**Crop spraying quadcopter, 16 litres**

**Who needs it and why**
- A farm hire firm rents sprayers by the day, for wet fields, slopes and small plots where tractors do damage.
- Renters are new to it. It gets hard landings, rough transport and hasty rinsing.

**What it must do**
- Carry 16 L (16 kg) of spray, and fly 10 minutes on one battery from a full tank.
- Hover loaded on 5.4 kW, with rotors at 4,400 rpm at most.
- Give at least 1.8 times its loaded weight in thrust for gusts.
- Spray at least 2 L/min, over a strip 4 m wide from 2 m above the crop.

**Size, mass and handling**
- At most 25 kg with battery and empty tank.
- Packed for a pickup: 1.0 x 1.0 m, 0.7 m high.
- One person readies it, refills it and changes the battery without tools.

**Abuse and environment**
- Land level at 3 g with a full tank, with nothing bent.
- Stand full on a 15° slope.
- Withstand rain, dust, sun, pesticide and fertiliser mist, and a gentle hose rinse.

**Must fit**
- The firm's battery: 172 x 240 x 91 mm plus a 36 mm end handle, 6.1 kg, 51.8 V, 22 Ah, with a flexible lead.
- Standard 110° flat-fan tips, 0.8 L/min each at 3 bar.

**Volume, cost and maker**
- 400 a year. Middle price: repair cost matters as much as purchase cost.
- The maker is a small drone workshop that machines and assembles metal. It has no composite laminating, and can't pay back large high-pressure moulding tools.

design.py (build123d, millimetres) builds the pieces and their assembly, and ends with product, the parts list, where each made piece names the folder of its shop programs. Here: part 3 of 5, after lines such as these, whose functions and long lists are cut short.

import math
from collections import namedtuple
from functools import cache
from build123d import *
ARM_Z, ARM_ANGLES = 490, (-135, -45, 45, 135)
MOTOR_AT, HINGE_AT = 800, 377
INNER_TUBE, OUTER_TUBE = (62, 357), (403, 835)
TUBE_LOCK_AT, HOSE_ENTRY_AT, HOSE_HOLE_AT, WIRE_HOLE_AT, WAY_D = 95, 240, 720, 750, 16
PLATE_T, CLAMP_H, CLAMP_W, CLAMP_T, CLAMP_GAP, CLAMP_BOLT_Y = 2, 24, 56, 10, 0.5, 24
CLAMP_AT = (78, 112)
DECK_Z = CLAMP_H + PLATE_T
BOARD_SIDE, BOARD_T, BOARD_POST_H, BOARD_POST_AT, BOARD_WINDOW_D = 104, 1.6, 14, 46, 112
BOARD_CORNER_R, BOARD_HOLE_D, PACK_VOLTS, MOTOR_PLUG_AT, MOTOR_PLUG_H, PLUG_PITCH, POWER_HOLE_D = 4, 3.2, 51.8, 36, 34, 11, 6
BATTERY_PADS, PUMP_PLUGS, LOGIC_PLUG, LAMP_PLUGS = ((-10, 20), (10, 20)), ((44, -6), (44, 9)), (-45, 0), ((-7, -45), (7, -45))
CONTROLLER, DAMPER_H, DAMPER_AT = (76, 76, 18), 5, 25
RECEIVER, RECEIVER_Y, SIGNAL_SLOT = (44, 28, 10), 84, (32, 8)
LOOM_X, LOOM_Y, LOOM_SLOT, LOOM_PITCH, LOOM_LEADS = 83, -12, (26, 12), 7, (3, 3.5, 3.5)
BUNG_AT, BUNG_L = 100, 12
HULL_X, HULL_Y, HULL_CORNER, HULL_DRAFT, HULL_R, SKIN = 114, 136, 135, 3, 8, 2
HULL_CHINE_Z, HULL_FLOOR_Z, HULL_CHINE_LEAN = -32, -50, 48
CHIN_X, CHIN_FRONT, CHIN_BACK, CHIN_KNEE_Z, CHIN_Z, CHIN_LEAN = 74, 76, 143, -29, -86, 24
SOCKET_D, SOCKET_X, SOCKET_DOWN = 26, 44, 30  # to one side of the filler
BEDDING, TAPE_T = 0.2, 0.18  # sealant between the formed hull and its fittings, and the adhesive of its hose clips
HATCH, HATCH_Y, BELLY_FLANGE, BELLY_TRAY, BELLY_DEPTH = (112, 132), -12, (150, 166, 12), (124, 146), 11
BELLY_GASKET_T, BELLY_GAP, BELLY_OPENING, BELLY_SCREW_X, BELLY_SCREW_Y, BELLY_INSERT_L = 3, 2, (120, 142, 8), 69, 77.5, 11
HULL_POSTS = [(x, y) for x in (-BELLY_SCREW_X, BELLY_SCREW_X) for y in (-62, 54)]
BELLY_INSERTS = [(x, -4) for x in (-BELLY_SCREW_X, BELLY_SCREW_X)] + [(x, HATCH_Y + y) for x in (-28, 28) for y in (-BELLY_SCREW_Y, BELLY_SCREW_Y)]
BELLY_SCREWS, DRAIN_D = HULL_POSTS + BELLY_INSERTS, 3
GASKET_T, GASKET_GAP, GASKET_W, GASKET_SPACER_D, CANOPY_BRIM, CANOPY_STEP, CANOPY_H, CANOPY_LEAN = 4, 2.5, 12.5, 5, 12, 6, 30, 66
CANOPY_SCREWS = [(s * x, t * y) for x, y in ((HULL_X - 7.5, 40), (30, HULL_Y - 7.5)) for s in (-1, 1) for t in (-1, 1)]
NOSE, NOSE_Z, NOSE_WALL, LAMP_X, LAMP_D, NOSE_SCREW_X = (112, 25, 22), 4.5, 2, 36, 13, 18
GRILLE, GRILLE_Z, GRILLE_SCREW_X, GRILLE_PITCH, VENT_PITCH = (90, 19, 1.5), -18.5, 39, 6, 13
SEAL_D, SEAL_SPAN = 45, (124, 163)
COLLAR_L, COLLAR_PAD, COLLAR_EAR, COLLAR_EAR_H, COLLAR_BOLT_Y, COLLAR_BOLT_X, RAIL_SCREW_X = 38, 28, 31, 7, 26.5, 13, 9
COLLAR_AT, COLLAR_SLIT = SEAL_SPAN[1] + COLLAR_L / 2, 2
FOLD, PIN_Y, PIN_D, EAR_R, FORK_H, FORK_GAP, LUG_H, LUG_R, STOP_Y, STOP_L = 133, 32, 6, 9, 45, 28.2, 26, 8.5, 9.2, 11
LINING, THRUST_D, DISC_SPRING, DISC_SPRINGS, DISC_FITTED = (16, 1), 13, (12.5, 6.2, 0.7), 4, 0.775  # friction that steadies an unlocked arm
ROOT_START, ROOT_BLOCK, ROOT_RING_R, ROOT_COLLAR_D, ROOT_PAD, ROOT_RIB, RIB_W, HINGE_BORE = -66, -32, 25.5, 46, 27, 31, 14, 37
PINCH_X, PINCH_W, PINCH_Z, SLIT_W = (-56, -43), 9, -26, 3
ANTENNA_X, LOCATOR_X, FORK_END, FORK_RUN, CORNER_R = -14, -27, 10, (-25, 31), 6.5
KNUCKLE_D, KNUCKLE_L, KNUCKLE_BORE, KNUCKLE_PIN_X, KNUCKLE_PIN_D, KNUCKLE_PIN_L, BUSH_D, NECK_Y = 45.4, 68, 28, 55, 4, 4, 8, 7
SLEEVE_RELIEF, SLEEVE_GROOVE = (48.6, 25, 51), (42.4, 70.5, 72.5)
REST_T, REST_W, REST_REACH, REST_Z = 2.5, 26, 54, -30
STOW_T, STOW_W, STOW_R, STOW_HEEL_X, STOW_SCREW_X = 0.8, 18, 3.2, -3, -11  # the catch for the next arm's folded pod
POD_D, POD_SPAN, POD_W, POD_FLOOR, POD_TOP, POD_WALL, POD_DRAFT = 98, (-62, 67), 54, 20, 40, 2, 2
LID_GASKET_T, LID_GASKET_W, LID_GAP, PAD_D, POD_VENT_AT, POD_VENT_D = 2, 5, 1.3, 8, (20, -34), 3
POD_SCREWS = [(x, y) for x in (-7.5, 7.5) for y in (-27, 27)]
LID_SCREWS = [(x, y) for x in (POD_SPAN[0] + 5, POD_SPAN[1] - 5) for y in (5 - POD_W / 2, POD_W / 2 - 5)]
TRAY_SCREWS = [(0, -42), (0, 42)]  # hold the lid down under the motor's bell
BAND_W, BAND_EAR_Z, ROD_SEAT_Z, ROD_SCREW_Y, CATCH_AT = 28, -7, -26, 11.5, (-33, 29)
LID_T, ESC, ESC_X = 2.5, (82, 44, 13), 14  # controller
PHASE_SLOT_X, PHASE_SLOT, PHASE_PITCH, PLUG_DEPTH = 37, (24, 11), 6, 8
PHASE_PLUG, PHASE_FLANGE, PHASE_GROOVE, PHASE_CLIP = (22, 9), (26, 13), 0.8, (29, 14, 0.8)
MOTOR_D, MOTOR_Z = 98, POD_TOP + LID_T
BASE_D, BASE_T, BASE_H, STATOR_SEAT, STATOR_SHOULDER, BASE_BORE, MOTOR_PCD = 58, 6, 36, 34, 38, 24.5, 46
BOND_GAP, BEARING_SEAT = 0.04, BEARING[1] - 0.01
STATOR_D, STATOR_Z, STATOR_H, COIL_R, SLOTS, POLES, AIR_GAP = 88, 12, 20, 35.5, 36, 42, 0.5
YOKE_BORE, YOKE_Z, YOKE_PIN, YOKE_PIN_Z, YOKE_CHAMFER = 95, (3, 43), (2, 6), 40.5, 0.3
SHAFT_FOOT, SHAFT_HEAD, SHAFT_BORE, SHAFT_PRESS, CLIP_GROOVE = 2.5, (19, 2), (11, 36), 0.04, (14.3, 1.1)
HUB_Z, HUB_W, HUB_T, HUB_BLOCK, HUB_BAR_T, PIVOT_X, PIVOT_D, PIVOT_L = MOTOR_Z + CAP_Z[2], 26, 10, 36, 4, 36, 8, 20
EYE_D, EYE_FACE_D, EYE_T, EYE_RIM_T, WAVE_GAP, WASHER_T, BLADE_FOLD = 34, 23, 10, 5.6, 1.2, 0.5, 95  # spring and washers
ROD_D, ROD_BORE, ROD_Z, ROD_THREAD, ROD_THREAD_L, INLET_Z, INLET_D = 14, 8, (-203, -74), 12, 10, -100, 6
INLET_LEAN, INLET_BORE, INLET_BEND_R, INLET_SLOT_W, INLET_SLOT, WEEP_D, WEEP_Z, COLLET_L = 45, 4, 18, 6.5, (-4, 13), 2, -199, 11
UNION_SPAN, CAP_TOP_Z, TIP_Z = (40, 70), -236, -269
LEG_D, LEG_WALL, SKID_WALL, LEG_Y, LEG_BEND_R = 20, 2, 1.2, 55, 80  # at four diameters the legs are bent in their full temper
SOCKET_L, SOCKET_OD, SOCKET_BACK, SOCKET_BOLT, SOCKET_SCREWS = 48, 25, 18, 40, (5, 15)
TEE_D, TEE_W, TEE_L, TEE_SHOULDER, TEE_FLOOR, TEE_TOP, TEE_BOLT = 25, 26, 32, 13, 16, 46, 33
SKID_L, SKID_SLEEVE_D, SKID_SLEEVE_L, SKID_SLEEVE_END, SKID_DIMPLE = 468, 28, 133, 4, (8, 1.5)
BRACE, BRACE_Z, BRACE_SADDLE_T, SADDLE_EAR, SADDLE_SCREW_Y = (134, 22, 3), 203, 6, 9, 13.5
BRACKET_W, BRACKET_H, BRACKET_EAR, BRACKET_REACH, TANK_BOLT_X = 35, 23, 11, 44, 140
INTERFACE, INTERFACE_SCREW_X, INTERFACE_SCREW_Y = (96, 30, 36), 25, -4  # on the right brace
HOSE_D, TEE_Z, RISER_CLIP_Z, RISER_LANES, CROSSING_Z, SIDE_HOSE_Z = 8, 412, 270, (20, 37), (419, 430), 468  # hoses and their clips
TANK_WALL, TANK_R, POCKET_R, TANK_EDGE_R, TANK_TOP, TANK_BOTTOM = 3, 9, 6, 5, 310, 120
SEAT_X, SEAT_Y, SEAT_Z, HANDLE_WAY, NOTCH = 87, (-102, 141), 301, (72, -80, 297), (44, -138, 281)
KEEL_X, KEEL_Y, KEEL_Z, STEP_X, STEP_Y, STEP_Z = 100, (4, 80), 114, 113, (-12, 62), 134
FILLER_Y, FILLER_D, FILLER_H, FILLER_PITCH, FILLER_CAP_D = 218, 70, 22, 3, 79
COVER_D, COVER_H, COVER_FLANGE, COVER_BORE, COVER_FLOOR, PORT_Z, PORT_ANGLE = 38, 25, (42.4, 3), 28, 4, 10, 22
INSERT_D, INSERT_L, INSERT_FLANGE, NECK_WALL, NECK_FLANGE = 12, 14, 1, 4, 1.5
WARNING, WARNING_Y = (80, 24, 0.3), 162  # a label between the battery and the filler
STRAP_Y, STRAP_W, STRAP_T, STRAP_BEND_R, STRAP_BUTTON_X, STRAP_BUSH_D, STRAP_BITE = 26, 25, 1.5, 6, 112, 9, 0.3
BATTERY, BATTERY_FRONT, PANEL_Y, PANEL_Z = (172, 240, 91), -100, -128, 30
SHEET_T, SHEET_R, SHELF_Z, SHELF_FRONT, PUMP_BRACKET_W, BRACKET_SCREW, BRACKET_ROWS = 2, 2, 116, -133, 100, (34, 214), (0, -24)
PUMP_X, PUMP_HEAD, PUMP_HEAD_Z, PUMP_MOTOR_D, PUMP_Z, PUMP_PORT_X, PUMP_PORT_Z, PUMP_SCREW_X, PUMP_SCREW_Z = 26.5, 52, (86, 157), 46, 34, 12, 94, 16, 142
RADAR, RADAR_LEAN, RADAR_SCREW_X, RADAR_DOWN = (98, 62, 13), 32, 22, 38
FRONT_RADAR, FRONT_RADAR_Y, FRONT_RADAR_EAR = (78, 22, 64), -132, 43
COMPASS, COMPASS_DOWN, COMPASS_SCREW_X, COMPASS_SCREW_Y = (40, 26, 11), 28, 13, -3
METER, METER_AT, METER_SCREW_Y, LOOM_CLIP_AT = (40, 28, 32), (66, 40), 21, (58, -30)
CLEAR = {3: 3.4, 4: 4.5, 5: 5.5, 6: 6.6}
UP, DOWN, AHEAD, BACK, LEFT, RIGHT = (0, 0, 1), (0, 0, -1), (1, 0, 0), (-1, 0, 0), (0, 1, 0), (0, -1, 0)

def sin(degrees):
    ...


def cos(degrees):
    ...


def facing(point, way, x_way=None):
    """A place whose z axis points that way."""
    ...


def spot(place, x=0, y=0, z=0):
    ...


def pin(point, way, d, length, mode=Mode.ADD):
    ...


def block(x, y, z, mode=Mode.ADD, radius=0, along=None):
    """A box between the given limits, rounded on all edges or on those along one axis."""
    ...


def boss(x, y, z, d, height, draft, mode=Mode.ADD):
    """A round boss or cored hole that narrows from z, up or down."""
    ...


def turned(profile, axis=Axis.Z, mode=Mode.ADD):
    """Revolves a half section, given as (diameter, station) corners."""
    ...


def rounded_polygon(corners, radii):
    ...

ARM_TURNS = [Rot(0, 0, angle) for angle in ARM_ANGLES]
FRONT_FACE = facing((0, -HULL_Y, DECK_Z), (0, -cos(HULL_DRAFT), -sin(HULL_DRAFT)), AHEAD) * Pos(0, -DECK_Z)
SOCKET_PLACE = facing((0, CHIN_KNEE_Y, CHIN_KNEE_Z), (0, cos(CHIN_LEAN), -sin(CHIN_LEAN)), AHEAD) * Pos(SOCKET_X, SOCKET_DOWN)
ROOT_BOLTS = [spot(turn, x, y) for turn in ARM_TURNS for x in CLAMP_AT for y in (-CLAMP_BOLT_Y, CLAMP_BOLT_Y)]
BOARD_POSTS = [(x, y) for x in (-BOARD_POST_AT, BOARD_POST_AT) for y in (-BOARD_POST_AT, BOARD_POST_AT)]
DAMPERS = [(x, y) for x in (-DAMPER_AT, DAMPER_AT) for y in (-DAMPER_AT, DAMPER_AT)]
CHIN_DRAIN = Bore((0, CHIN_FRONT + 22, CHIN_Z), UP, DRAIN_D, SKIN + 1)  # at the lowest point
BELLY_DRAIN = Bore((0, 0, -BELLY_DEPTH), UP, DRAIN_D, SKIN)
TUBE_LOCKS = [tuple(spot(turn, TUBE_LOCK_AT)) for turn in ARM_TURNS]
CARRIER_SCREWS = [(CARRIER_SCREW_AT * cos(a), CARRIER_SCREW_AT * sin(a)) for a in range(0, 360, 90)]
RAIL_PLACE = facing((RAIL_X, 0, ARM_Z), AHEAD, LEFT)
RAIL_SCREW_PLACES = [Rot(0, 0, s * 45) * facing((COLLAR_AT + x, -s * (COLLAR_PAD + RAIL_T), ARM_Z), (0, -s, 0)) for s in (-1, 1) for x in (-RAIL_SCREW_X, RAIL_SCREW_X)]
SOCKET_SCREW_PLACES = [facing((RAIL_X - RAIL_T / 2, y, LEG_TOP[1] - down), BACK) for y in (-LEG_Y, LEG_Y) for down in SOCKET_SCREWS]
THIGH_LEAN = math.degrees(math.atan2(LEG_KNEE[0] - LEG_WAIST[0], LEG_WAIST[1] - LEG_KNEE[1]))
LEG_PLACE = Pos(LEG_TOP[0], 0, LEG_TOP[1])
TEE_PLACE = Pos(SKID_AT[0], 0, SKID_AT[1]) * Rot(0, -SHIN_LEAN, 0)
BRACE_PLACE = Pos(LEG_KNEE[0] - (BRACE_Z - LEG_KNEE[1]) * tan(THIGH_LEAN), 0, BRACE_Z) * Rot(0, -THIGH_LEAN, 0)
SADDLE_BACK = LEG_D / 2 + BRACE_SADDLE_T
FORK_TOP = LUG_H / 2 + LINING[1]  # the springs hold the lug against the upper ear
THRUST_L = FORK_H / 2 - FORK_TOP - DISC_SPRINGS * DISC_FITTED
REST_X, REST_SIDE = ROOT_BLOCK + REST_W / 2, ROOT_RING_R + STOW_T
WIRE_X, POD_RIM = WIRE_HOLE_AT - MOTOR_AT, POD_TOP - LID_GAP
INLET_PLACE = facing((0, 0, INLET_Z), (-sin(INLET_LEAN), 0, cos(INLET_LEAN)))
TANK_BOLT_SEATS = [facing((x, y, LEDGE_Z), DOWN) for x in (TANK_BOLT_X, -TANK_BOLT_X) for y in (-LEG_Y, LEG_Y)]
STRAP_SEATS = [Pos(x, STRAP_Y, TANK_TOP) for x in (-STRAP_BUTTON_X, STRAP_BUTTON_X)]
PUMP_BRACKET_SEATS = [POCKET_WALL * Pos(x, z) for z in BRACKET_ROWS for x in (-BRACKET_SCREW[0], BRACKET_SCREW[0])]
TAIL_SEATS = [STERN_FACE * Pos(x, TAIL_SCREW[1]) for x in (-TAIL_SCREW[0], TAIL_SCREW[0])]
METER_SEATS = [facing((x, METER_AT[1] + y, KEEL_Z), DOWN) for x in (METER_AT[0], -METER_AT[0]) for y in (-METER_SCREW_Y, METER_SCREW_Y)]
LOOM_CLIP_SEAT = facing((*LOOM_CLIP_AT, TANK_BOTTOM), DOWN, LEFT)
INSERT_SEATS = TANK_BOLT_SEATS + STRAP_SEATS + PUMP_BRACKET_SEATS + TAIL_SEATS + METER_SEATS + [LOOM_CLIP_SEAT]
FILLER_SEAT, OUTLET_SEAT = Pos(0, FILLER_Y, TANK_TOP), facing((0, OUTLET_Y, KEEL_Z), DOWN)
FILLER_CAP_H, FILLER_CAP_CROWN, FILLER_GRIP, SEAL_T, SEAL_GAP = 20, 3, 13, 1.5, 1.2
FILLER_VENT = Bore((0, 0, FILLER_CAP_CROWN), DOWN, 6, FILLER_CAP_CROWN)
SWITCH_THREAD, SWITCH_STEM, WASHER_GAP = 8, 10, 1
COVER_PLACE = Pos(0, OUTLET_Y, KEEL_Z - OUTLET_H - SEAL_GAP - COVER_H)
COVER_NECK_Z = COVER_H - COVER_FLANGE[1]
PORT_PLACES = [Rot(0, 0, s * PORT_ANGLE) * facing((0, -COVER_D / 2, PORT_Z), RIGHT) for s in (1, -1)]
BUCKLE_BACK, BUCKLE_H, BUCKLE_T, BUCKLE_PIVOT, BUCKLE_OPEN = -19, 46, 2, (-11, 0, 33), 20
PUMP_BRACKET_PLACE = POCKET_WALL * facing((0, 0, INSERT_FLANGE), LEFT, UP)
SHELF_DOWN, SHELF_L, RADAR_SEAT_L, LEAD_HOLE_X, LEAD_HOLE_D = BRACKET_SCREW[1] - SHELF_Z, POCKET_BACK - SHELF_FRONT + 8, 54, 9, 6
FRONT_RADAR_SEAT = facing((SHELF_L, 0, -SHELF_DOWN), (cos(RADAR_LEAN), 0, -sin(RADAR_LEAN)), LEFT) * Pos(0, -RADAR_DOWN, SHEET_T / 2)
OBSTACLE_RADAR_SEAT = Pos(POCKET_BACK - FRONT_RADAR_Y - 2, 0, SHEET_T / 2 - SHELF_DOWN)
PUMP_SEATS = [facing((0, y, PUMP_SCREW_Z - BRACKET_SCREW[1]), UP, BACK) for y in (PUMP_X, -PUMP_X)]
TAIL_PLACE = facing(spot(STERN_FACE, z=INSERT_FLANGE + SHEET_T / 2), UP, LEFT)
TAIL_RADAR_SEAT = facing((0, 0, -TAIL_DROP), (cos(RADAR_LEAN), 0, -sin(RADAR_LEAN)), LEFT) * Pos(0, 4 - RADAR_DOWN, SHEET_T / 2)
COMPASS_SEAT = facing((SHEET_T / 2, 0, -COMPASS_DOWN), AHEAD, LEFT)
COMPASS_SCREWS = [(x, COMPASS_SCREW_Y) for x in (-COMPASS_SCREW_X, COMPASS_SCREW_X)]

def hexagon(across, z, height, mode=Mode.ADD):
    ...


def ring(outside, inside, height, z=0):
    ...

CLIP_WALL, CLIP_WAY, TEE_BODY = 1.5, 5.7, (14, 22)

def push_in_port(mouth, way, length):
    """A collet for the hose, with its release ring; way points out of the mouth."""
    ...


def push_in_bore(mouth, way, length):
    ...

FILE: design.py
def hose_tee():
    """Its run lies along z, its branch along y."""
    ports = [(Vector(way) * TEE_BODY[1], way, TEE_BODY[1]) for way in (UP, DOWN, LEFT)]
    with BuildPart() as part:
        for port in ports:
            push_in_port(*port)
        for port in ports:
            push_in_bore(*port)
    return part.part


STRAP_PINCH = STRAP_T - 0.2


def flanged_spacer():
    with BuildPart() as part:
        turned([(6.4, 0), (STRAP_BUSH_D, 0), (STRAP_BUSH_D, STRAP_PINCH), (22, STRAP_PINCH), (22, STRAP_PINCH + 1.5), (6.4, STRAP_PINCH + 1.5)])
    return part.part


def buckle_frame():
    """A foot for the screw, a back that the webbing runs on, and two cheeks for the cam."""
    half, (x, _, z) = STRAP_W / 2 + 1, BUCKLE_PIVOT
    with BuildPart() as part:
        block((BUCKLE_BACK - BUCKLE_T, 9), (-half - BUCKLE_T, half + BUCKLE_T), (0, BUCKLE_H), radius=3, along=Axis.Y)
        block((BUCKLE_BACK, 9), (-half, half), (BUCKLE_T, BUCKLE_H), Mode.SUBTRACT)
        block((x + 5, 9), (-half - BUCKLE_T, half + BUCKLE_T), (BUCKLE_T, BUCKLE_H), Mode.SUBTRACT)
        pin((x, -half - BUCKLE_T, z), LEFT, 3.1, 2 * (half + BUCKLE_T), Mode.SUBTRACT)
        pin((0, 0, 0), UP, CLEAR[6], BUCKLE_T, Mode.SUBTRACT)
    return part.part


def buckle_cam():
    """Its spring and the strap's pull turn the jaw into the webbing; a thumb on the lever frees it. The origin is its pin."""
    half, bite = STRAP_W / 2 + 0.8, BUCKLE_BACK + STRAP_T - STRAP_BITE - BUCKLE_PIVOT[0]
    section = rounded_polygon([(bite, -3), (bite, -5), (1, -4), (3.5, 0), (3.5, 19), (1, 19), (-0.5, 3.5)], (0, 0, 2, 2, 1, 1, 2))
    with BuildPart() as part:
        add(Solid.extrude(Plane.XZ.offset(-half) * section, (0, -2 * half, 0)))
        pin((0, -half - 0.2 - BUCKLE_T, 0), LEFT, 3, 2 * (half + 0.2 + BUCKLE_T))
    return part.part


def vent_valve():
    """The duckbill lets air in, and the umbrella lets it out; both keep liquid from slopping out. The umbrella lies on z = 0."""
    with BuildPart() as part:
        turned([(3, 1.8), (9, 1.8), (17, 0.6), (17, 0), (FILLER_VENT.d + 0.3, 0), (FILLER_VENT.d + 0.3, -6), (2, -11), (0.8, -11), (3, -6)])
    return part.part


def tube_plug():
    with BuildPart() as part:
        ribs = LEG_D - 2 * LEG_WALL + 0.4
        turned([(0, 2), (LEG_D - 2, 2), (LEG_D, 1), (LEG_D, 0), (ribs, 0), (ribs, -9), (ribs - 2, -11), (12, -11), (12, 0), (0, 0)])
    return part.part


def o_ring(bore, cord):
    with BuildPart() as part:
        Torus((bore + cord) / 2, cord / 2)
    return part.part


def wave_spring():
    """One wave, drawn a little higher than the gap that it presses in."""
    half, foot, crest = 9, -0.15, WAVE_GAP + 0.15
    with BuildPart() as part:
        with BuildSketch(Plane.XZ):
            with BuildLine():
                under = ThreePointArc((-half, foot), (0, crest - 0.3), (half, foot))
                over = ThreePointArc((-half, foot + 0.3), (0, crest), (half, foot + 0.3))
                Line(under @ 0, over @ 0)
                Line(under @ 1, over @ 1)
            make_face()
        extrude(amount=half, both=True)
        add(ring(2 * half - 0.1, PIVOT_D + 0.4, 4, -1), mode=Mode.INTERSECT)
    return part.part


def circlip():
    with BuildPart() as part:
        turned([(CLIP_GROOVE[0], 0), (18.6, 0), (18.6, 1), (CLIP_GROOVE[0], 1)])
        block((0, 12), (-1, 1), (0, 1), Mode.SUBTRACT)
    return part.part


def stator():
    """Laminations on their spider, with the coils' end turns."""
    with BuildPart() as part:
        add(ring(STATOR_D, STATOR_SEAT + BOND_GAP, STATOR_H, STATOR_Z))
        with BuildSketch():
            with PolarLocations(STATOR_D / 2, SLOTS, 180 / SLOTS):
                Rectangle(5, 1.8)
            with PolarLocations(23, 6):
                Circle(4)
        extrude(amount=BASE_H, mode=Mode.SUBTRACT)
        with BuildSketch(Plane.XY.offset(STATOR_Z - 4)):
            with PolarLocations(COIL_R, SLOTS):
                Rectangle(11, 4.6)
        extrude(amount=STATOR_H + 8)
    return part.part


def magnet_ring():
    with BuildPart() as part:
        add(ring(YOKE_BORE - 0.05, STATOR_D + 2 * AIR_GAP, STATOR_H, STATOR_Z))
        with BuildSketch():
            with PolarLocations(STATOR_D / 2 + AIR_GAP, POLES):
                Rectangle(4, 1)
        extrude(amount=BASE_H, mode=Mode.SUBTRACT)
    return part.part


def case(size, radius=3):
    with BuildPart(mode=Mode.PRIVATE) as part:
        block((-size[0] / 2, size[0] / 2), (-size[1] / 2, size[1] / 2), (0, size[2]), radius=radius, along=Axis.Z)
    return part.part


ESC_FACE, PHASE_PLUG_Z = ESC_X - ESC[0] / 2, POD_FLOOR + POD_WALL + ESC[2] - PLUG_DEPTH
ESC_PLUGS, ESC_PLUG_L = {"plus": (4, 5.5, 7), "minus": (-4, 5.5, 7), "throttle": (0, 10.5, 4)}, 10  # y, z, diameter


def motor_controller():
    """Sockets for the arm's leads in its inboard end, and for the motor's plug in its top."""
    with BuildPart() as part:
        add(case(ESC))
        with BuildSketch(Plane((PHASE_SLOT_X - ESC_X, 0, ESC[2]))):
            SlotOverall(*PHASE_PLUG, rotation=90)
        extrude(amount=-PLUG_DEPTH - 0.5, mode=Mode.SUBTRACT)
        for y, z, d in ESC_PLUGS.values():
            pin((-ESC[0] / 2, y, z), AHEAD, d - 1, PLUG_DEPTH, Mode.SUBTRACT)
    return part.part


PHASE_NECK, PHASE_PLUG_TOP = [v - 2 * PHASE_GROOVE for v in PHASE_PLUG], 3


def phase_plug():
    """Its flange seals on the lid's grommet, and a clip in its groove bears under the lid. So it floats sideways
    to find its socket, but the lid's screws push it home and keep it there. The origin is its tip."""
    groove, flange = POD_TOP - PHASE_CLIP[2] - PHASE_PLUG_Z, MOTOR_Z + 0.8 - PHASE_PLUG_Z
    body = [v + 0.04 for v in PHASE_PLUG]
    with BuildPart() as part:
        for size, z, top in ((PHASE_NECK, 0, flange), (body, 0, groove), (body, groove + PHASE_CLIP[2], flange), (PHASE_FLANGE, flange, MOTOR_Z + PHASE_PLUG_TOP - PHASE_PLUG_Z)):
            with BuildSketch(Plane.XY.offset(z)):
                SlotOverall(*size, rotation=90)
            extrude(amount=top - z)
        chamfer(part.edges().group_by(Axis.Z)[0], 1)
    return part.part


def plug_clip():
    """A flat spring fork. It slides along y into the plug's groove, and its barbs close behind the neck."""
    length, width, thickness = PHASE_CLIP
    throat, end = PHASE_NECK[1] - 0.7, length / 2
    with BuildPart() as part:
        with BuildSketch():
            RectangleRounded(width, length, 3)
            SlotOverall(*[v + 0.1 for v in PHASE_NECK], rotation=90, mode=Mode.SUBTRACT)
            half = [(throat / 2, 0), (throat / 2, end - 4), (throat / 2 + 1.5, end)]
            Polygon(*half, *[(-x, y) for x, y in half[::-1]], align=None, mode=Mode.SUBTRACT)
        extrude(amount=-thickness)
    return part.part


def round_plug(d, length):
    """Its nose grips in a socket under z = 0."""
    with BuildPart() as part:
        turned([(0, -PLUG_DEPTH), (d - 1.8, -PLUG_DEPTH), (d - 0.96, 0.5 - PLUG_DEPTH), (d - 0.96, 0), (d, 0), (d, length - 2), (d - 1, length), (0, length)])
    return part.part


# Screw-locked plugs of the M5, M8 and M12 series: thread, pitch, body, length, pin, pin circle and the pins' bearings. No kind goes into another's socket
Plug = namedtuple("Plug", "thread pitch d length pin circle bearings")
PLUGS = {"Feed plug": Plug(12, 1, 15, 42, 1.5, 5.2, (0, 90, 180, 270)), "Link plug": Plug(8, 1, 10, 32, 0.6, 3.4, (18, 90, 162, 234, 306)),
         "Pump lead plug": Plug(12, 1, 15, 42, 1, 5, (45, 135, 225, 315)), "Sensor plug": Plug(8, 1, 10, 32, 1, 3.5, (17, 163, 233, 307)),
         "Meter plug": Plug(8, 1, 10, 32, 1, 3.4, (0, 90, 180)), "Switch plug": Plug(5, 0.5, 6.5, 22, 0.5, 1.8, (90, 210, 330))}
# Their places, along the brace and out from it, with 9 mm or more for the fingers between any two. The loom's plugs stand above, the tank's hang below
LOOM_PLUGS = {"Link plug": [(-36, 18)], "Feed plug": [(-12, 18), (14, 18)]}
TANK_PLUGS = {"Pump lead plug": [(-30, 27), (10, 27)], "Switch plug": [(-10, 27)], "Sensor plug": [(-40, 8), (-20, 8), (40, 8), (32, 27)], "Meter plug": [(0, 8), (20, 8)]}
INTERFACE_SOCKETS = {**{name: [facing((x, INTERFACE[1] / 2, z), LEFT, AHEAD) for x, z in spots] for name, spots in LOOM_PLUGS.items()},
                     **{name: [facing((x, -INTERFACE[1] / 2, z), RIGHT, AHEAD) for x, z in spots] for name, spots in TANK_PLUGS.items()}}
INTERFACE_SCREWS = [(x, INTERFACE_SCREW_Y) for x in (-INTERFACE_SCREW_X, INTERFACE_SCREW_X)]


def pinned_barrel(plug, way, mode=Mode.ADD):
    """The male half, from z = 0 that way. Pins are always on the side that takes the current, so none stands bare and live."""
    add(ring(plug.thread, round(0.7 * plug.thread, 1), way * PLUG_DEPTH), mode=mode)
    for bearing in plug.bearings:
        pin((plug.circle / 2 * cos(bearing), plug.circle / 2 * sin(bearing), 0), (0, 0, way), plug.pin, PLUG_DEPTH - 2, mode)


def screw_plug(name):
    """A coupling nut and a moulded-on body; z = 0 is the interface's face."""
    plug = PLUGS[name]
    nut, waist = 0.3 * plug.length, 0.85 * plug.d
    with BuildPart() as part:
        turned([(0, 0), (plug.d - 1, 0), (plug.d, 0.5), (plug.d, nut), (waist, nut), (waist, 0.75 * plug.length), (0.5 * plug.d + 1, plug.length), (0, plug.length)])
        if name in LOOM_PLUGS:
            pinned_barrel(plug, 1, Mode.SUBTRACT)
        else:
            pinned_barrel(plug, -1)
    return part.part


def payload_interface():
    """Nine sockets below, for the units on the tank, and three above, for the loom."""
    with BuildPart() as part:
        add(case(INTERFACE, 2))
        for name, sockets in INTERFACE_SOCKETS.items():
            with BuildPart(mode=Mode.PRIVATE) as barrel:
                pinned_barrel(PLUGS[name], 1 if name in LOOM_PLUGS else -1)
            add([socket * barrel.part for socket in sockets], mode=Mode.ADD if name in LOOM_PLUGS else Mode.SUBTRACT)
        for x, y in INTERFACE_SCREWS:
            pin((x, y, 0), UP, 4, 8, Mode.SUBTRACT)
    return part.part


def compass():
    """Its screws lie off its middle, so that it goes on one way round."""
    with BuildPart() as part:
        add(case(COMPASS))
        chamfer(part.edges().group_by(Axis.Z)[-1], 1)
        for x, y in COMPASS_SCREWS:
            pin((x, y, 0), UP, 4, 8, Mode.SUBTRACT)
    return part.part


def flight_controller():
    with BuildPart() as part:
        add(case(CONTROLLER, 6))
        for k in range(-4, 5):
            block((6 * k - 1.5, 6 * k + 1.5), (-28, 28), (CONTROLLER[2] - 2, CONTROLLER[2]), Mode.SUBTRACT)
    return part.part


def power_plug(size):
    """A keyed plug in its socket on the board."""
    with BuildPart() as part:
        with BuildSketch():
            Rectangle(*size[:2])
            chamfer(vertices().group_by(Axis.Y)[-1], size[0] / 4)
        extrude(amount=size[2])
    return part.part


def nose_module(bezel, lens):
    with BuildPart() as part:
        with BuildSketch():
            RectangleRounded(*bezel)
        extrude(amount=2.5)
        chamfer(part.edges().group_by(Axis.Z)[-1], 1)
        pin((0, 0, 0), DOWN, LAMP_D, 15)
        boss(0, 0, 2.5, lens, -1, 25, Mode.SUBTRACT)
    return part.part


SOCKET_DEPTH, SOCKET_FLANGE, PLUG_L = 16, 3, 36


def battery_socket():
    with BuildPart() as part:
        turned([(0, -SOCKET_DEPTH), (SOCKET_D, -SOCKET_DEPTH), (SOCKET_D, 0), (34, 0), (34, SOCKET_FLANGE), (0, SOCKET_FLANGE)])
        block((-9.5, 9.5), (-5, 5), (-10, SOCKET_FLANGE), Mode.SUBTRACT, 4, Axis.Z)
    return part.part


def socket_nut():
    with BuildPart() as part:
        hexagon(31, 0, 4)
        pin((0, 0, 0), UP, SOCKET_D, 4, Mode.SUBTRACT)
    return part.part


def battery_plug():
    with BuildPart() as part:
        block((-9.52, 9.52), (-5.02, 5.02), (-10, SOCKET_FLANGE), radius=4.02, along=Axis.Z)  # grips in the socket
        block((-13, 13), (-8, 8), (SOCKET_FLANGE, PLUG_L), radius=4, along=Axis.Z)
    return part.part


def plug_cap():
    """Its band grips the plug's body. The cap hangs beside it, its mouth to the rear and 24° down, and goes over the live nose once the plug is pulled."""
    with BuildPart() as part:
        block((-15, 15), (-10, 10), (5, 10), radius=6, along=Axis.Z)
        block((-68, -45), (-7, 7), (5, 20), radius=5, along=Axis.Z)
        block((-46, -14), (-3.5, 3.5), (5, 7))
        block((-12.95, 12.95), (-7.95, 7.95), (4, 11), Mode.SUBTRACT, 3.95, Axis.Z)
        block((-65.8, -47.2), (-4.85, 4.85), (7, 21), Mode.SUBTRACT, 3.9, Axis.Z)
    return part.part


WHIP_STUD, POST_STUD = 8, 9


def whip_antenna():
    with BuildPart() as part:
        turned([(0, WHIP_STUD), (6, WHIP_STUD), (6, 0), (11, 0), (11, -8), (8, -14), (6.5, -99), (4, -101), (0, -101)])
    return part.part


def satellite_antenna():
    with BuildPart() as part:
        turned([(0, -POST_STUD), (6, -POST_STUD), (6, 0), (26, 0), (26, 10), (20, 16), (19, 52), (16, 54), (0, 54)])
    return part.part


COLLET_D, UNION_SOCKET_L = INLET_D - 0.1, 14

def inlet_hose():
    """From the union's collet through the rod's slot, and down inside the rod to the nozzle's collet."""
    with BuildPart() as part:
        with BuildLine() as path:
            FilletPolyline((0, 0, ROD_Z[0] - ROD_THREAD_L - 1 - COLLET_L), INLET_PLACE.position, spot(INLET_PLACE, z=UNION_SPAN[0] + COLLET_L), radius=INLET_BEND_R)
        with BuildSketch(Plane(path.line @ 0)):
            Circle(INLET_D / 2)
            Circle(INLET_BORE / 2, mode=Mode.SUBTRACT)
        sweep(path=path.line)
    return part.part


def nozzle_body():
    """With the anti-drip valve on its side, a bleed screw over it, and a push-in collet for the hose under its thread; z = 0 is the rod's shoulder."""
    foot, valve_z = CAP_TOP_Z - ROD_Z[0], -19
    with BuildPart() as part:
        turned([(0, 0), (20, 0), (20, -5), (17, -6), (17, foot), (14, foot), (14, foot - 12), (0, foot - 12)])
        add(Pos(0, 0, valve_z) * valve_housing())
        pin((-9, 0, -7), (-1, 0, 5), 5, 14)
        pin((-11.4, 0, 5), (-1, 0, 5), 7, 6)
        pin((0, 0, 0), DOWN, ROD_THREAD, ROD_THREAD_L + 1, Mode.SUBTRACT)
        pin((0, 0, 0), DOWN, COLLET_D, ROD_THREAD_L + 1 + COLLET_L, Mode.SUBTRACT)
        pin((0, 0, 0), DOWN, INLET_BORE, 12 - foot, Mode.SUBTRACT)
    return part.part


def valve_housing():
    with BuildPart(mode=Mode.PRIVATE) as part:
        turned([(0, 0), (15, 0), (15, -12), (22, -14), (22, -17), (33, -18), (33, -26), (20, -27), (16, -30), (15, -39), (0, -39)], Axis.X)
    return part.part


def nozzle_cap():
    """Quarter-turn cap with two wings; z = 0 is its top."""
    with BuildPart() as part:
        turned([(14, 0), (21, 0), (24, -5), (24, -20), (17, -28), (10, -28), (10, -14), (14, -14)])
        for side in (-1, 1):
            block((-2.5, 2.5), sorted((side * 10, side * 18.5)), (-24, -8), radius=2, along=Axis.X)
    return part.part


def spray_tip():
    end = TIP_Z - CAP_TOP_Z
    with BuildPart() as part:
        turned([(6, -12), (14, -12), (14, -14), (10, -14), (10, end + 2), (7, end), (1.2, end), (1.2, end + 3), (6, end + 6)])
        block((-0.6, 0.6), (-6, 6), (end, end + 1.5), Mode.SUBTRACT)
    return part.part


def hose_union():
    """A collet with its release ring at each end."""
    length = UNION_SPAN[1] - UNION_SPAN[0]
    small = [(COLLET_D, 0), (11, 0), (11, 1.5), (8, 1.5), (8, 2.5), (11, 2.5), (11, 10), (9, 12)]
    large = [(9, 14), (13, 16), (13, length - 2.5), (10, length - 2.5), (10, length - 1.5), (13, length - 1.5), (13, length), (HOSE_D + 0.1, length)]
    with BuildPart() as part:
        turned([*small, *large, (HOSE_D + 0.1, length - UNION_SOCKET_L + 2), (INLET_BORE, length - UNION_SOCKET_L), (INLET_BORE, COLLET_L), (COLLET_D, COLLET_L)])
    return part.part


FITTING_L = 18


def suction_fitting():
    with BuildPart() as part:
        pin((0, 0, 0), DOWN, 10, 5)
        push_in_port((0, 0, FITTING_L), UP, FITTING_L)
        push_in_bore((0, 0, FITTING_L), UP, FITTING_L + 5)
    return part.part


def filter_screen():
    """Its collar is pushed into the cover, inside the seal."""
    with BuildPart() as part:
        turned([(25, -4), (COVER_BORE - 0.8, -4), (COVER_BORE + 0.15, -3.4), (COVER_BORE + 0.15, 0), (32, 0), (32, 1), (27, 1), (27, 28), (0, 28), (0, 27), (25, 27)])
        for z in (9, 20):
            for angle in range(0, 180, 45):
                pin((-15 * cos(angle), -15 * sin(angle), z), (cos(angle), sin(angle), 0), 7, 30, Mode.SUBTRACT)
    return part.part


def flat_seal(outside, inside):
    """Drawn at its free thickness, about the gap that squeezes it."""
    return ring(outside, inside, SEAL_T, (SEAL_GAP - SEAL_T) / 2)


def sealing_washer(outside, inside):
    """Drawn at its free thickness, about the gap that squeezes it."""
    return ring(outside, inside, WASHER_GAP + 0.3, -0.15)


def thin_nut():
    with BuildPart() as part:
        hexagon(13, 0, 4)
        pin((0, 0, 0), UP, SWITCH_THREAD, 4, Mode.SUBTRACT)
    return part.part


def level_switch():
    """A float on a stem, which screws into the outlet cover from inside."""
    with BuildPart() as part:
        turned([(0, -SWITCH_STEM), (SWITCH_THREAD, -SWITCH_STEM), (SWITCH_THREAD, 0), (14, 0), (14, 3), (7, 3), (7, 25), (19, 25), (19, 40), (7, 40), (7, 44), (0, 44)])
    return part.part


PUMP_PORT_L, PUMP_ROTOR = 17, (34, 44)


def pump_case():
    """x = 0 is its screwed face, z = 0 the level of its screws. The head goes on either way round, so that each inlet lies toward the middle."""
    half, foot, port_z = PUMP_HEAD / 2, PUMP_Z - PUMP_SCREW_Z, PUMP_PORT_Z - PUMP_SCREW_Z
    with BuildPart() as part:
        block((0, PUMP_HEAD), (-half, half), [z - PUMP_SCREW_Z for z in PUMP_HEAD_Z], radius=6, along=Axis.Z)
        add(Pos(half, 0, foot) * ring(PUMP_MOTOR_D, 0, PUMP_HEAD_Z[0] - PUMP_Z))
        fillet(part.edges().group_by(Axis.Z)[0], 4)
        pin((half, 0, foot + 2), UP, PUMP_ROTOR[0] + 1, PUMP_ROTOR[1] + 1, Mode.SUBTRACT)
        pin((half, 0, foot), UP, 8, PUMP_ROTOR[1] + 10, Mode.SUBTRACT)
        for y in (-PUMP_PORT_X, PUMP_PORT_X):
            push_in_port((PUMP_HEAD + PUMP_PORT_L, y, port_z), AHEAD, PUMP_PORT_L)
            push_in_bore((PUMP_HEAD + PUMP_PORT_L, y, port_z), AHEAD, PUMP_PORT_L + 12)
        pin((PUMP_HEAD - 12, -PUMP_PORT_X - 3, port_z), LEFT, 7, 2 * PUMP_PORT_X + 6, Mode.SUBTRACT)
        for y in (-PUMP_SCREW_X, PUMP_SCREW_X):
            pin((0, y, 0), AHEAD, 4, 8, Mode.SUBTRACT)
    return part.part


def pump_rotor():
    with BuildPart() as part:
        pin((0, 0, 2.5), UP, *PUMP_ROTOR)
        pin((0, 0, 0.5), UP, 7.95, PUMP_ROTOR[1] + 9)
    return part.part


METER_PORT_X, METER_PORT_Y, METER_PORT_Z = 12, 26, -19


def flow_meter():
    """Hangs from z = 0; the liquid passes along y."""
    x, y = METER[0] / 2, METER[1] / 2
    with BuildPart() as part:
        block((-8, 8), (-METER_SCREW_Y - 7, METER_SCREW_Y + 7), (-3, 0), radius=4, along=Axis.Z)
        block((-x, x), (-y, y), (-METER[2], -2), radius=3)
        ports = [((METER_PORT_X, side * METER_PORT_Y, METER_PORT_Z), (0, side, 0), METER_PORT_Y) for side in (-1, 1)]
        for port in ports:
            push_in_port(*port)
        for port in ports:
            push_in_bore(*port)
        for side in (-1, 1):
            pin((0, side * METER_SCREW_Y, 0), DOWN, CLEAR[6], 3, Mode.SUBTRACT)
    return part.part


def terrain_radar():
    """The radome meets the base in a seam, and is held by two screws in each end."""
    with BuildPart() as part:
        add(case(RADAR, 4))
        chamfer(part.edges().group_by(Axis.Z)[-1], 1.5)
        with BuildSketch(Plane.XY.offset(2.5)):
            Rectangle(RADAR[0] + 2, RADAR[1] + 2)
            RectangleRounded(RADAR[0] - 1, RADAR[1] - 1, 3.5, mode=Mode.SUBTRACT)
        extrude(amount=0.6, mode=Mode.SUBTRACT)
        for side in (-1, 1):
            for y in (9 - RADAR[1] / 2, RADAR[1] / 2 - 9):
                pin((side * RADAR[0] / 2, y, 7), (side, 0, 0), 5.5, 4)
                pin((side * (RADAR[0] / 2 + 4), y, 7), (-side, 0, 0), 2.5, 2, Mode.SUBTRACT)
        for x in (-RADAR_SCREW_X, RADAR_SCREW_X):
            pin((x, 0, 0), UP, 4, 8, Mode.SUBTRACT)
        pin((RADAR[0] / 5, RADAR[1] / 2 - 12, RADAR[2]), DOWN, 5, 1, Mode.SUBTRACT)
    return part.part


def obstacle_radar():
    width, depth, height = FRONT_RADAR
    with BuildPart() as part:
        block((-depth / 2, depth / 2), (-width / 2, width / 2), (0, height), radius=2, along=Axis.X)
        block((-6, 6), (-FRONT_RADAR_EAR - 5, FRONT_RADAR_EAR + 5), (0, 3), radius=3, along=Axis.Z)
        for y in (-FRONT_RADAR_EAR, FRONT_RADAR_EAR):
            pin((0, y, 0), UP, CLEAR[4], 3, Mode.SUBTRACT)
    return part.part


CHARGE_LAMPS, BUTTON_X = [-11, -1, 9, 19], -32


def battery():
    """Cells between two end caps, with a handle round the charge panel; z = 0 is its underside."""
    x, height, back = BATTERY[0] / 2, BATTERY[2], BATTERY_FRONT + BATTERY[1]
    with BuildPart() as part:
        block((-x, x), (BATTERY_FRONT, back), (0, height), radius=6.5)
        for side in (-1, 1):
            block(sorted((side * (x - 2), side * (x + 1))), (-46, back - 16), (14, height - 10), Mode.SUBTRACT, 3, Axis.X)
            block(sorted((side * (x - 2), side * (x + 1))), (-84, -74), (10, height - 10), Mode.SUBTRACT, 3, Axis.X)
        block((-66, 66), (PANEL_Y + 6, BATTERY_FRONT + 2), (5, height - 16), radius=5, along=Axis.Y)
        block((-48, 48), (PANEL_Y, PANEL_Y + 7), (PANEL_Z - 16, PANEL_Z + 22), radius=3, along=Axis.Y)
        handle = rounded_polygon([(-76, height - 17), (-66, 2), (66, 2), (76, height - 17), (62, height - 17), (54, 13), (-54, 13), (-62, height - 17)], (3, 10, 10, 3, 3, 4, 4, 3))
        add(Solid.extrude(Plane.XZ.offset(-PANEL_Y - 20) * handle, (0, -28, 0)))
        for side in (-1, 1):
            block(sorted((side * 32, side * 56)), (PANEL_Y - 2, PANEL_Y + 10), (height - 30, height - 14), radius=4, along=Axis.Y)
    return part.part


# ---------------------------------------------------------------- where the copies stand

DECK = Pos(0, 0, ARM_Z)
ARMS = [DECK * turn for turn in ARM_TURNS]
HINGES = [arm * Pos(HINGE_AT, 0) for arm in ARMS]
PODS = [arm * Pos(MOTOR_AT, 0) for arm in ARMS]
MOTORS = [pod * Pos(0, 0, MOTOR_Z) for pod in PODS]
HUBS = [pod * Pos(0, 0, HUB_Z) * Rot(0, 0, 90) for pod in PODS]
PIVOTS = [hub * Rot(0, 0, turn) * Pos(PIVOT_X, 0) for hub in HUBS for turn in (0, 180)]
SIDES = [Rot(0, 0, 0), Rot(0, 0, 180)]
LEG_PLANES = [side * Pos(0, y) for side in SIDES for y in (-LEG_Y, LEG_Y)]
BOARD_PLACE = DECK * Pos(0, 0, -DECK_Z - BOARD_POST_H - BOARD_T)
BOARD_TOP = BOARD_PLACE * Pos(0, 0, BOARD_T)
NOSE_PLACE, GRILLE_PLACE = (DECK * FRONT_FACE * Pos(0, z, BEDDING) for z in (NOSE_Z, GRILLE_Z))
PLUG_PLACE = DECK * SOCKET_PLACE * Pos(0, 0, BEDDING)
CONTROLLER_PLACE = DECK * Pos(0, 0, DECK_Z + PLATE_T + DAMPER_H)
PUMPS = [PUMP_BRACKET_PLACE * seat for seat in PUMP_SEATS]
RADARS = [PUMP_BRACKET_PLACE * FRONT_RADAR_SEAT, TAIL_PLACE * TAIL_RADAR_SEAT]
METERS = [Pos(side * METER_AT[0], METER_AT[1], KEEL_Z - INSERT_FLANGE) * Rot(0, 0, turn) for side, turn in ((1, 180), (-1, 0))]
BATTERY_PLACE, FILLER_PLACE = Pos(0, 0, SEAT_Z), Pos(0, FILLER_Y, TANK_TOP + FILLER_H)
BLADE_LIFT = Pos(0, 0, HUB_T + WAVE_GAP + WASHER_T + EYE_T / 2)
OVER, ALONG = Rot(180, 0, 0), Rot(0, 90, 0)
BRACE_SEAT = BRACE_PLACE * facing((SADDLE_BACK, 0, 0), AHEAD, LEFT)
INTERFACE_PLACE, LOOM_CLIP, BUCKLE_PLACE = BRACE_SEAT * Pos(0, -INTERFACE_SCREW_Y, BRACE[2]), LOOM_CLIP_SEAT * Pos(0, 0, INSERT_FLANGE), STRAP_SEATS[1] * Pos(0, 0, INSERT_FLANGE)
RISER_CLIP, TEE_CLIP = (Pos(0, LEG_Y) * BRACE_PLACE * Pos(0, 0, (z - BRACE_Z) / cos(THIGH_LEAN)) * Rot(0, 0, 90) for z in (RISER_CLIP_Z, TEE_Z - 14))
TEES = [TEE_CLIP * Pos(x, 0, 14) for x in RISER_LANES]
CHIN_FACE = facing((0, CHIN_FRONT, DECK_Z), (0, -cos(HULL_DRAFT), -sin(HULL_DRAFT)), AHEAD) * Pos(0, -DECK_Z)
SIDE_FACE = facing((HULL_X, 0, DECK_Z), (cos(HULL_DRAFT), 0, -sin(HULL_DRAFT)), LEFT) * Pos(0, -DECK_Z)
CORNER_FACES = [arm * facing((HULL_CORNER, 0, DECK_Z), (cos(HULL_DRAFT), 0, -sin(HULL_DRAFT)), LEFT) * Pos(0, -DECK_Z / cos(HULL_DRAFT)) for arm in ARMS[:2]]
CROSSING_CLIPS = [[DECK * CHIN_FACE * facing((x, z - ARM_Z, TAPE_T), BACK, UP) for x in (45, -45)] for z in CROSSING_Z]
SIDE_CLIPS = [DECK * side * SIDE_FACE * facing((0, SIDE_HOSE_Z - ARM_Z, TAPE_T), BACK, UP) for side in SIDES]
RAIL_SIDES = [-1, 1, -1, 1]  # the side of each arm, along its own y, that its rail and its hose come from
BELLY_PLACE, COMPASS_PLACE = DECK * Pos(0, HATCH_Y, HULL_FLOOR_Z - BELLY_GAP), TAIL_PLACE * COMPASS_SEAT
HULL_POST_H = -DECK_Z - HULL_FLOOR_Z - SKIN


def each(frames, *places):
    return [frame * place for frame in frames for place in places]


def upright(points, z, way=UP):
    return [facing((x, y, z), way) for x, y, *_ in points]


def off_tank(seats, thickness):
    return each(seats, Pos(0, 0, INSERT_FLANGE + thickness))


COLLARS = [arm * Pos(COLLAR_AT, 0) * Rot(0 if k % 2 else 180, 0, 0) for k, arm in enumerate(ARMS)]
COLLAR_BOLT_SPOTS = [arm * Pos(COLLAR_AT + s * COLLAR_BOLT_X, -COLLAR_BOLT_Y if k % 2 else COLLAR_BOLT_Y) for k, arm in enumerate(ARMS) for s in (-1, 1)]
CROSS_BOLT_SPOTS = [plane * place * Rot(90 if k % 2 == 0 else -90, 0, 0) for k, plane in enumerate(LEG_PLANES) for place in (LEG_PLACE * Pos(0, 0, -SOCKET_BOLT), TEE_PLACE * Pos(0, 0, TEE_BOLT))]

PLACES = {
    "Bottom plate": [DECK * Pos(0, 0, -DECK_Z)],
    "Top plate": [DECK * Pos(0, 0, CLAMP_H)],
    "Root clamp": each(ARMS, *[Pos(x, 0) * Rot(flip, 0, 0) * facing((-CLAMP_T / 2, 0, 0), AHEAD, LEFT) for flip in (180, 0) for x in CLAMP_AT]),
    "Root bolt, thread lock": each([DECK], *upright(map(tuple, ROOT_BOLTS), DECK_Z)),
    "Clinch nut": each([DECK], *upright(map(tuple, ROOT_BOLTS), -DECK_Z, DOWN)),
    "Spacer nut": each([DECK], *upright(BOARD_POSTS + HULL_POSTS, -CLAMP_H)),
    "Canopy nut": each([DECK], *upright(CANOPY_SCREWS + CARRIER_SCREWS, CLAMP_H, DOWN)),
    "Tube lock nut": each([DECK], *upright(TUBE_LOCKS, CLAMP_H, DOWN)),
    "Signal grommet": [DECK * Pos(0, RECEIVER_Y, CLAMP_H) * Rot(0, 0, 90) * OVER],
    "Tube lock screw, thread lock": each(ARMS, Pos(TUBE_LOCK_AT, 0, DECK_Z)),
    "Board spacer": each([DECK], *upright(BOARD_POSTS, -DECK_Z)),
    "Hull spacer": each([DECK], *upright(HULL_POSTS, -DECK_Z)),
    "Distribution board": [BOARD_PLACE],
    "Board screw": each([BOARD_PLACE], *upright(BOARD_POSTS, 0, DOWN)),
    "Motor plug": each([BOARD_TOP], *[turn * Pos(MOTOR_PLUG_AT, 0) for turn in ARM_TURNS]),
    "Pump plug": each([BOARD_TOP], *[Pos(x, y) for x, y in PUMP_PLUGS]),
    "Controller carrier": [DECK * Pos(0, 0, DECK_Z)],
    "Carrier screw, thread lock": each([DECK], *upright(CARRIER_SCREWS, DECK_Z + PLATE_T)),
    "Damper": each([DECK], *upright(DAMPERS, DECK_Z + PLATE_T)),
    "Flight controller": [CONTROLLER_PLACE],
    "Radio receiver": [DECK * Pos(0, RECEIVER_Y, DECK_Z)],
    "Hull": [DECK],
    "Loom grommet": [DECK * Pos(LOOM_X, LOOM_Y, HULL_FLOOR_Z) * OVER],
    "Canopy gasket": [DECK * Pos(0, 0, DECK_Z + (GASKET_GAP - GASKET_T) / 2)],
    "Gasket spacer": each([DECK], *upright(CANOPY_SCREWS, DECK_Z)),
    "Canopy": [DECK * Pos(0, 0, DECK_Z + GASKET_GAP)],
    "Canopy screw": each([DECK], *upright(CANOPY_SCREWS, DECK_Z + GASKET_GAP + SKIN)),
    "Belly insert": each([DECK], *upright(BELLY_INSERTS, HULL_FLOOR_Z + SKIN)),
    "Belly gasket": [BELLY_PLACE * Pos(0, 0, (BELLY_GAP - BELLY_GASKET_T) / 2)],
    "Belly spacer": each([DECK], *upright(HULL_POSTS, HULL_FLOOR_Z - BELLY_GAP)),
    "Belly cover": [BELLY_PLACE],
    "Belly screw": each([DECK], *upright(BELLY_SCREWS, HULL_FLOOR_Z - BELLY_GAP - SKIN, DOWN)),
    "Drain valve": [place * Pos(drain.at) * Pos(0, 0, SKIN) for place, drain in ((DECK, CHIN_DRAIN), (BELLY_PLACE, BELLY_DRAIN))],
    "Nose housing": [NOSE_PLACE],
    "Nose screw": each([NOSE_PLACE], *upright([(-NOSE_SCREW_X, 0), (NOSE_SCREW_X, 0)], -SKIN - BEDDING, DOWN)),
    "Camera": [NOSE_PLACE * Pos(0, 0, NOSE[2])],
    "Lamp": each([NOSE_PLACE], *upright([(-LAMP_X, 0), (LAMP_X, 0)], NOSE[2])),
    "Corner panel": [face * Pos(0, 0, BEDDING) * Rot(0, 0, turn) for face, turn in zip(CORNER_FACES, (0, 180))],
    "Vent membrane": [DECK * FRONT_FACE * Pos(0, GRILLE_Z, -SKIN) * OVER],
    "Grille": [GRILLE_PLACE],
    "Grille screw": each([GRILLE_PLACE], *upright([(-GRILLE_SCREW_X, 0), (GRILLE_SCREW_X, 0)], GRILLE[2])),
    "Grille nut": each([GRILLE_PLACE], *upright([(-GRILLE_SCREW_X, 0), (GRILLE_SCREW_X, 0)], -SKIN - BEDDING, DOWN)),
    "Battery socket": [PLUG_PLACE],
    "Socket nut": [DECK * SOCKET_PLACE * Pos(0, 0, -SKIN) * OVER],
    "Battery plug": [PLUG_PLACE],
    "Plug cap": [PLUG_PLACE],
    "Inner tube": each(ARMS, Pos(INNER_TUBE[0], 0)),
    "Cable bung": each(ARMS[:2], Pos(BUNG_AT, 0)),
    "Rear cable bung": each(ARMS[2:], Pos(BUNG_AT, 0)),
    "Hose grommet": [arm * Pos(HOSE_ENTRY_AT, 0) * Rot(90 - 90 * side, 0, 0) for arm, side in zip(ARMS, RAIL_SIDES)],
    "Blind grommet": [arm * Pos(HOSE_ENTRY_AT, 0) * Rot(90 + 90 * side, 0, 0) for arm, side in zip(ARMS, RAIL_SIDES)],
    "Arm seal": each(ARMS, Pos(SEAL_SPAN[0], 0)),
    "Arm collar": COLLARS,
    "Collar bolt": each(COLLAR_BOLT_SPOTS, Pos(0, 0, COLLAR_EAR_H)),
    "Collar nut": each(COLLAR_BOLT_SPOTS, Pos(0, 0, -COLLAR_EAR_H) * OVER),
    "Rail": each(SIDES, RAIL_PLACE),
    "Rail screw, thread lock": each(SIDES, *RAIL_SCREW_PLACES),
    "Leg socket": each(LEG_PLANES, LEG_PLACE),
    "Socket screw, thread lock": each(SIDES, *SOCKET_SCREW_PLACES),
    "Leg": each(LEG_PLANES, LEG_PLACE),
    "Leg plug": each(LEG_PLANES, LEG_PLACE),
    "Leg bolt": each(CROSS_BOLT_SPOTS, Pos(0, 0, SOCKET_OD / 2)),
    "Leg nut": each(CROSS_BOLT_SPOTS, Pos(0, 0, -SOCKET_OD / 2) * OVER),
    "Skid tee": each(LEG_PLANES, TEE_PLACE),
    "Skid set screw, thread lock": each(LEG_PLANES, TEE_PLACE * Pos(0, 0, TEE_FLOOR)),
    "Skid": each(SIDES, TEE_PLACE * Rot(90, 0, 0)),
    "Skid sleeve": each(SIDES, *[TEE_PLACE * facing((0, s * (SKID_L / 2 + SKID_SLEEVE_END), 0), (0, -s, 0)) for s in (-1, 1)]),
    "Brace saddle": each(LEG_PLANES, BRACE_PLACE),
    "Leg brace": each(SIDES, BRACE_SEAT),
    "Payload interface": [INTERFACE_PLACE],
    **{name: each([INTERFACE_PLACE], *sockets) for name, sockets in INTERFACE_SOCKETS.items()},
    "Loom clip": [LOOM_CLIP],
    "Riser clip": [RISER_CLIP],
    "Tee clip": [TEE_CLIP],
    "Hose tee": TEES,
    "Hose clip": [*CROSSING_CLIPS[0], *CROSSING_CLIPS[1], *SIDE_CLIPS],
    "Brace bolt, thread lock": each(LEG_PLANES, BRACE_SEAT * Pos(0, 0, BRACE[2])),
    "Saddle screw, thread lock": each(LEG_PLANES, *[BRACE_PLACE * facing((SADDLE_EAR, y, 0), AHEAD) for y in (-SADDLE_SCREW_Y, SADDLE_SCREW_Y)]),
    "Tank bracket": each(LEG_PLANES, BRACE_PLACE),
    "Tank bolt": off_tank(TANK_BOLT_SEATS, BRACKET_H),
    "Tank": [Pos(0, 0, 0)],
    "Tank insert": INSERT_SEATS,
    "Filler warning": [Pos(0, WARNING_Y, TANK_TOP)],
    "Filler neck": [FILLER_SEAT],
    "Outlet neck": [OUTLET_SEAT],
    "Filler seal": [FILLER_PLACE],
    "Filler cap": [FILLER_PLACE * Pos(0, 0, SEAL_GAP)],
    "Vent valve": [FILLER_PLACE * Pos(0, 0, SEAL_GAP + FILLER_CAP_CROWN)],
    "Outlet cover": [COVER_PLACE],
    "Outlet nut": [COVER_PLACE * Pos(0, 0, COVER_NECK_Z)],
    "Outlet seal": [COVER_PLACE * Pos(0, 0, COVER_H)],
    "Filter screen": [COVER_PLACE * Pos(0, 0, COVER_H)],
    "Switch seal": [COVER_PLACE * Pos(0, 0, COVER_FLOOR)],
    "Level switch": [COVER_PLACE * Pos(0, 0, COVER_FLOOR + WASHER_GAP)],
    "Switch nut": [COVER_PLACE * OVER],
    "Suction fitting": each([COVER_PLACE], *PORT_PLACES),
    "Pump bracket": [PUMP_BRACKET_PLACE],
    "Lead grommet": [PUMP_BRACKET_PLACE * Pos(LEAD_HOLE_X, 0, SHEET_T / 2 - SHELF_DOWN)],
    "Radar bracket": [TAIL_PLACE],
    "Bracket screw": off_tank(PUMP_BRACKET_SEATS + TAIL_SEATS, SHEET_T) + off_tank(METER_SEATS, 3) + off_tank([LOOM_CLIP_SEAT], CLIP_WALL),
    "Pump": PUMPS,
    "Pump rotor": each(PUMPS, Pos(PUMP_HEAD / 2, 0, PUMP_Z - PUMP_SCREW_Z)),
    "Terrain radar": RADARS,
    "Compass": [COMPASS_PLACE],
    "Obstacle radar": [PUMP_BRACKET_PLACE * OBSTACLE_RADAR_SEAT],
    "Radar nut": each([PUMP_BRACKET_PLACE * OBSTACLE_RADAR_SEAT], *upright([(0, -FRONT_RADAR_EAR), (0, FRONT_RADAR_EAR)], -SHEET_T, DOWN)),
    "Unit screw": each(RADARS, *upright([(-RADAR_SCREW_X, 0), (RADAR_SCREW_X, 0)], -SHEET_T, DOWN))
    + each(PUMPS, *[facing((-SHEET_T, y, 0), BACK) for y in (-PUMP_SCREW_X, PUMP_SCREW_X)])
    + each([PUMP_BRACKET_PLACE * OBSTACLE_RADAR_SEAT], *upright([(0, -FRONT_RADAR_EAR), (0, FRONT_RADAR_EAR)], 3))
    + each([BRACE_SEAT], *upright([(-INTERFACE_SCREW_X, 0), (INTERFACE_SCREW_X, 0)], 0, DOWN))
    + each([COMPASS_PLACE], *upright(COMPASS_SCREWS, -SHEET_T, DOWN)),
    "Flow meter": METERS,
    "Battery": [BATTERY_PLACE],
    "Battery button": [BATTERY_PLACE * facing((BUTTON_X, PANEL_Y, PANEL_Z), RIGHT)],
    "Charge lamp": each([BATTERY_PLACE], *[facing((x, PANEL_Y, PANEL_Z), RIGHT, AHEAD) for x in CHARGE_LAMPS]),
    "Battery strap": [Pos(0, STRAP_Y, TANK_TOP + INSERT_FLANGE)],
    "Strap bush": off_tank(STRAP_SEATS[:1], 0),
    "Strap buckle": [BUCKLE_PLACE],
    "Buckle cam": [BUCKLE_PLACE * Pos(BUCKLE_PIVOT)],
    "Strap button": off_tank(STRAP_SEATS[:1], STRAP_PINCH + 1.5) + off_tank(STRAP_SEATS[1:], BUCKLE_T),
    "Hinge root": HINGES,
    "Pinch screw, thread lock": each(HINGES, *[facing((x, RIB_W / 2, PINCH_Z), LEFT) for x in PINCH_X]),
    "Stow catch": each(HINGES, facing((0, -ROOT_RING_R, 0), RIGHT, AHEAD)),
    "Antenna bracket": each(HINGES[:2], Pos(REST_X, 0) * Rot(0, 0, -90)),
    "Locating screw, thread lock": each(HINGES[:2], facing((LOCATOR_X, -REST_SIDE - REST_T, 0), RIGHT)),
    "Rear locating screw, thread lock": each(HINGES[2:], facing((LOCATOR_X, -REST_SIDE, 0), RIGHT)),
    "Catch screw, thread lock": [place * facing((STOW_SCREW_X, -REST_SIDE - REST_T * (k < 2), 0), RIGHT) for k, place in enumerate(HINGES)],
    "Satellite antenna": each(HINGES[:2], Pos(ANTENNA_X, 0, ROOT_PAD + REST_T)),
    "Blanking screw, thread lock": each(HINGES[2:], Pos(ANTENNA_X, 0, ROOT_PAD)),
    "Whip antenna": each(HINGES, Pos(ANTENNA_X, 0, -ROOT_RIB)),
    "Hinge pin": each(HINGES, Pos(0, PIN_Y, FORK_H / 2)),
    "Thrust sleeve": each(HINGES, Pos(0, PIN_Y, -FORK_TOP - THRUST_L)),
    "Disc spring": each(HINGES, *[Pos(0, PIN_Y, (k + k % 2) * DISC_FITTED - FORK_H / 2) * Rot(180 * k, 0, 0) for k in range(DISC_SPRINGS)]),
    "Hinge nut": each(HINGES, Pos(0, PIN_Y, -FORK_H / 2) * OVER),
    "Hinge knuckle": HINGES,
    "Hinge bush": each(HINGES, Pos(0, PIN_Y, LUG_H / 2), Pos(0, PIN_Y, -LUG_H / 2) * OVER),
    "Hinge lining": each(HINGES, Pos(0, PIN_Y, LUG_H / 2), Pos(0, PIN_Y, -LUG_H / 2) * OVER),
    "Knuckle pin": each(HINGES, *[facing((KNUCKLE_PIN_X, s * (KNUCKLE_D / 2 - 0.2), 0), (0, s, 0)) for s in (-1, 1)]),
    "Lock sleeve": HINGES,
    "Sleeve ring": each(HINGES, Pos(sum(SLEEVE_GROOVE[1:]) / 2, 0) * ALONG),
    "Outer tube": each(ARMS, Pos(OUTER_TUBE[0], 0)),
    "Rod hose grommet": each(ARMS, Pos(HOSE_HOLE_AT, 0) * Rot(-90, 0, 0)),
    "Motor pod": PODS,
    "Pod vent": each(PODS, Pos(*POD_VENT_AT, POD_FLOOR + POD_WALL)),

    "Lid gasket": each(PODS, Pos(0, 0, POD_RIM + (LID_GAP - LID_GASKET_T) / 2)),
    "Motor controller": each(PODS, Pos(ESC_X, 0, POD_FLOOR + POD_WALL)),
    "Controller plug": each(PODS, *[facing((ESC_FACE, y, POD_FLOOR + POD_WALL + z), BACK) for y, z, _ in (ESC_PLUGS["plus"], ESC_PLUGS["minus"])]),
    "Throttle plug": each(PODS, facing((ESC_FACE, 0, POD_FLOOR + POD_WALL + ESC_PLUGS["throttle"][1]), BACK)),
    "Phase plug": each(PODS, Pos(PHASE_SLOT_X, 0, PHASE_PLUG_Z)),
    "Plug clip": each(PODS, Pos(PHASE_SLOT_X, 0, POD_TOP)),
    "Wire grommet": each(PODS, Pos(WIRE_X, 0, POD_FLOOR + POD_WALL)),
    "Lid nut": each(PODS, *upright(TRAY_SCREWS, MOTOR_Z)),
    "Tray screw, thread lock": each(PODS, *upright(TRAY_SCREWS, POD_FLOOR, DOWN)),
    "Pod lid": each(PODS, Pos(0, 0, POD_TOP)),
    "Phase grommet": each(MOTORS, Pos(PHASE_SLOT_X, 0)),
    "Lid screw, thread lock": each(PODS, *upright(LID_SCREWS, MOTOR_Z)),
    "Pod clamp": PODS,
    "Pod screw, thread lock": each(PODS, *upright(POD_SCREWS, BAND_EAR_Z, DOWN)),
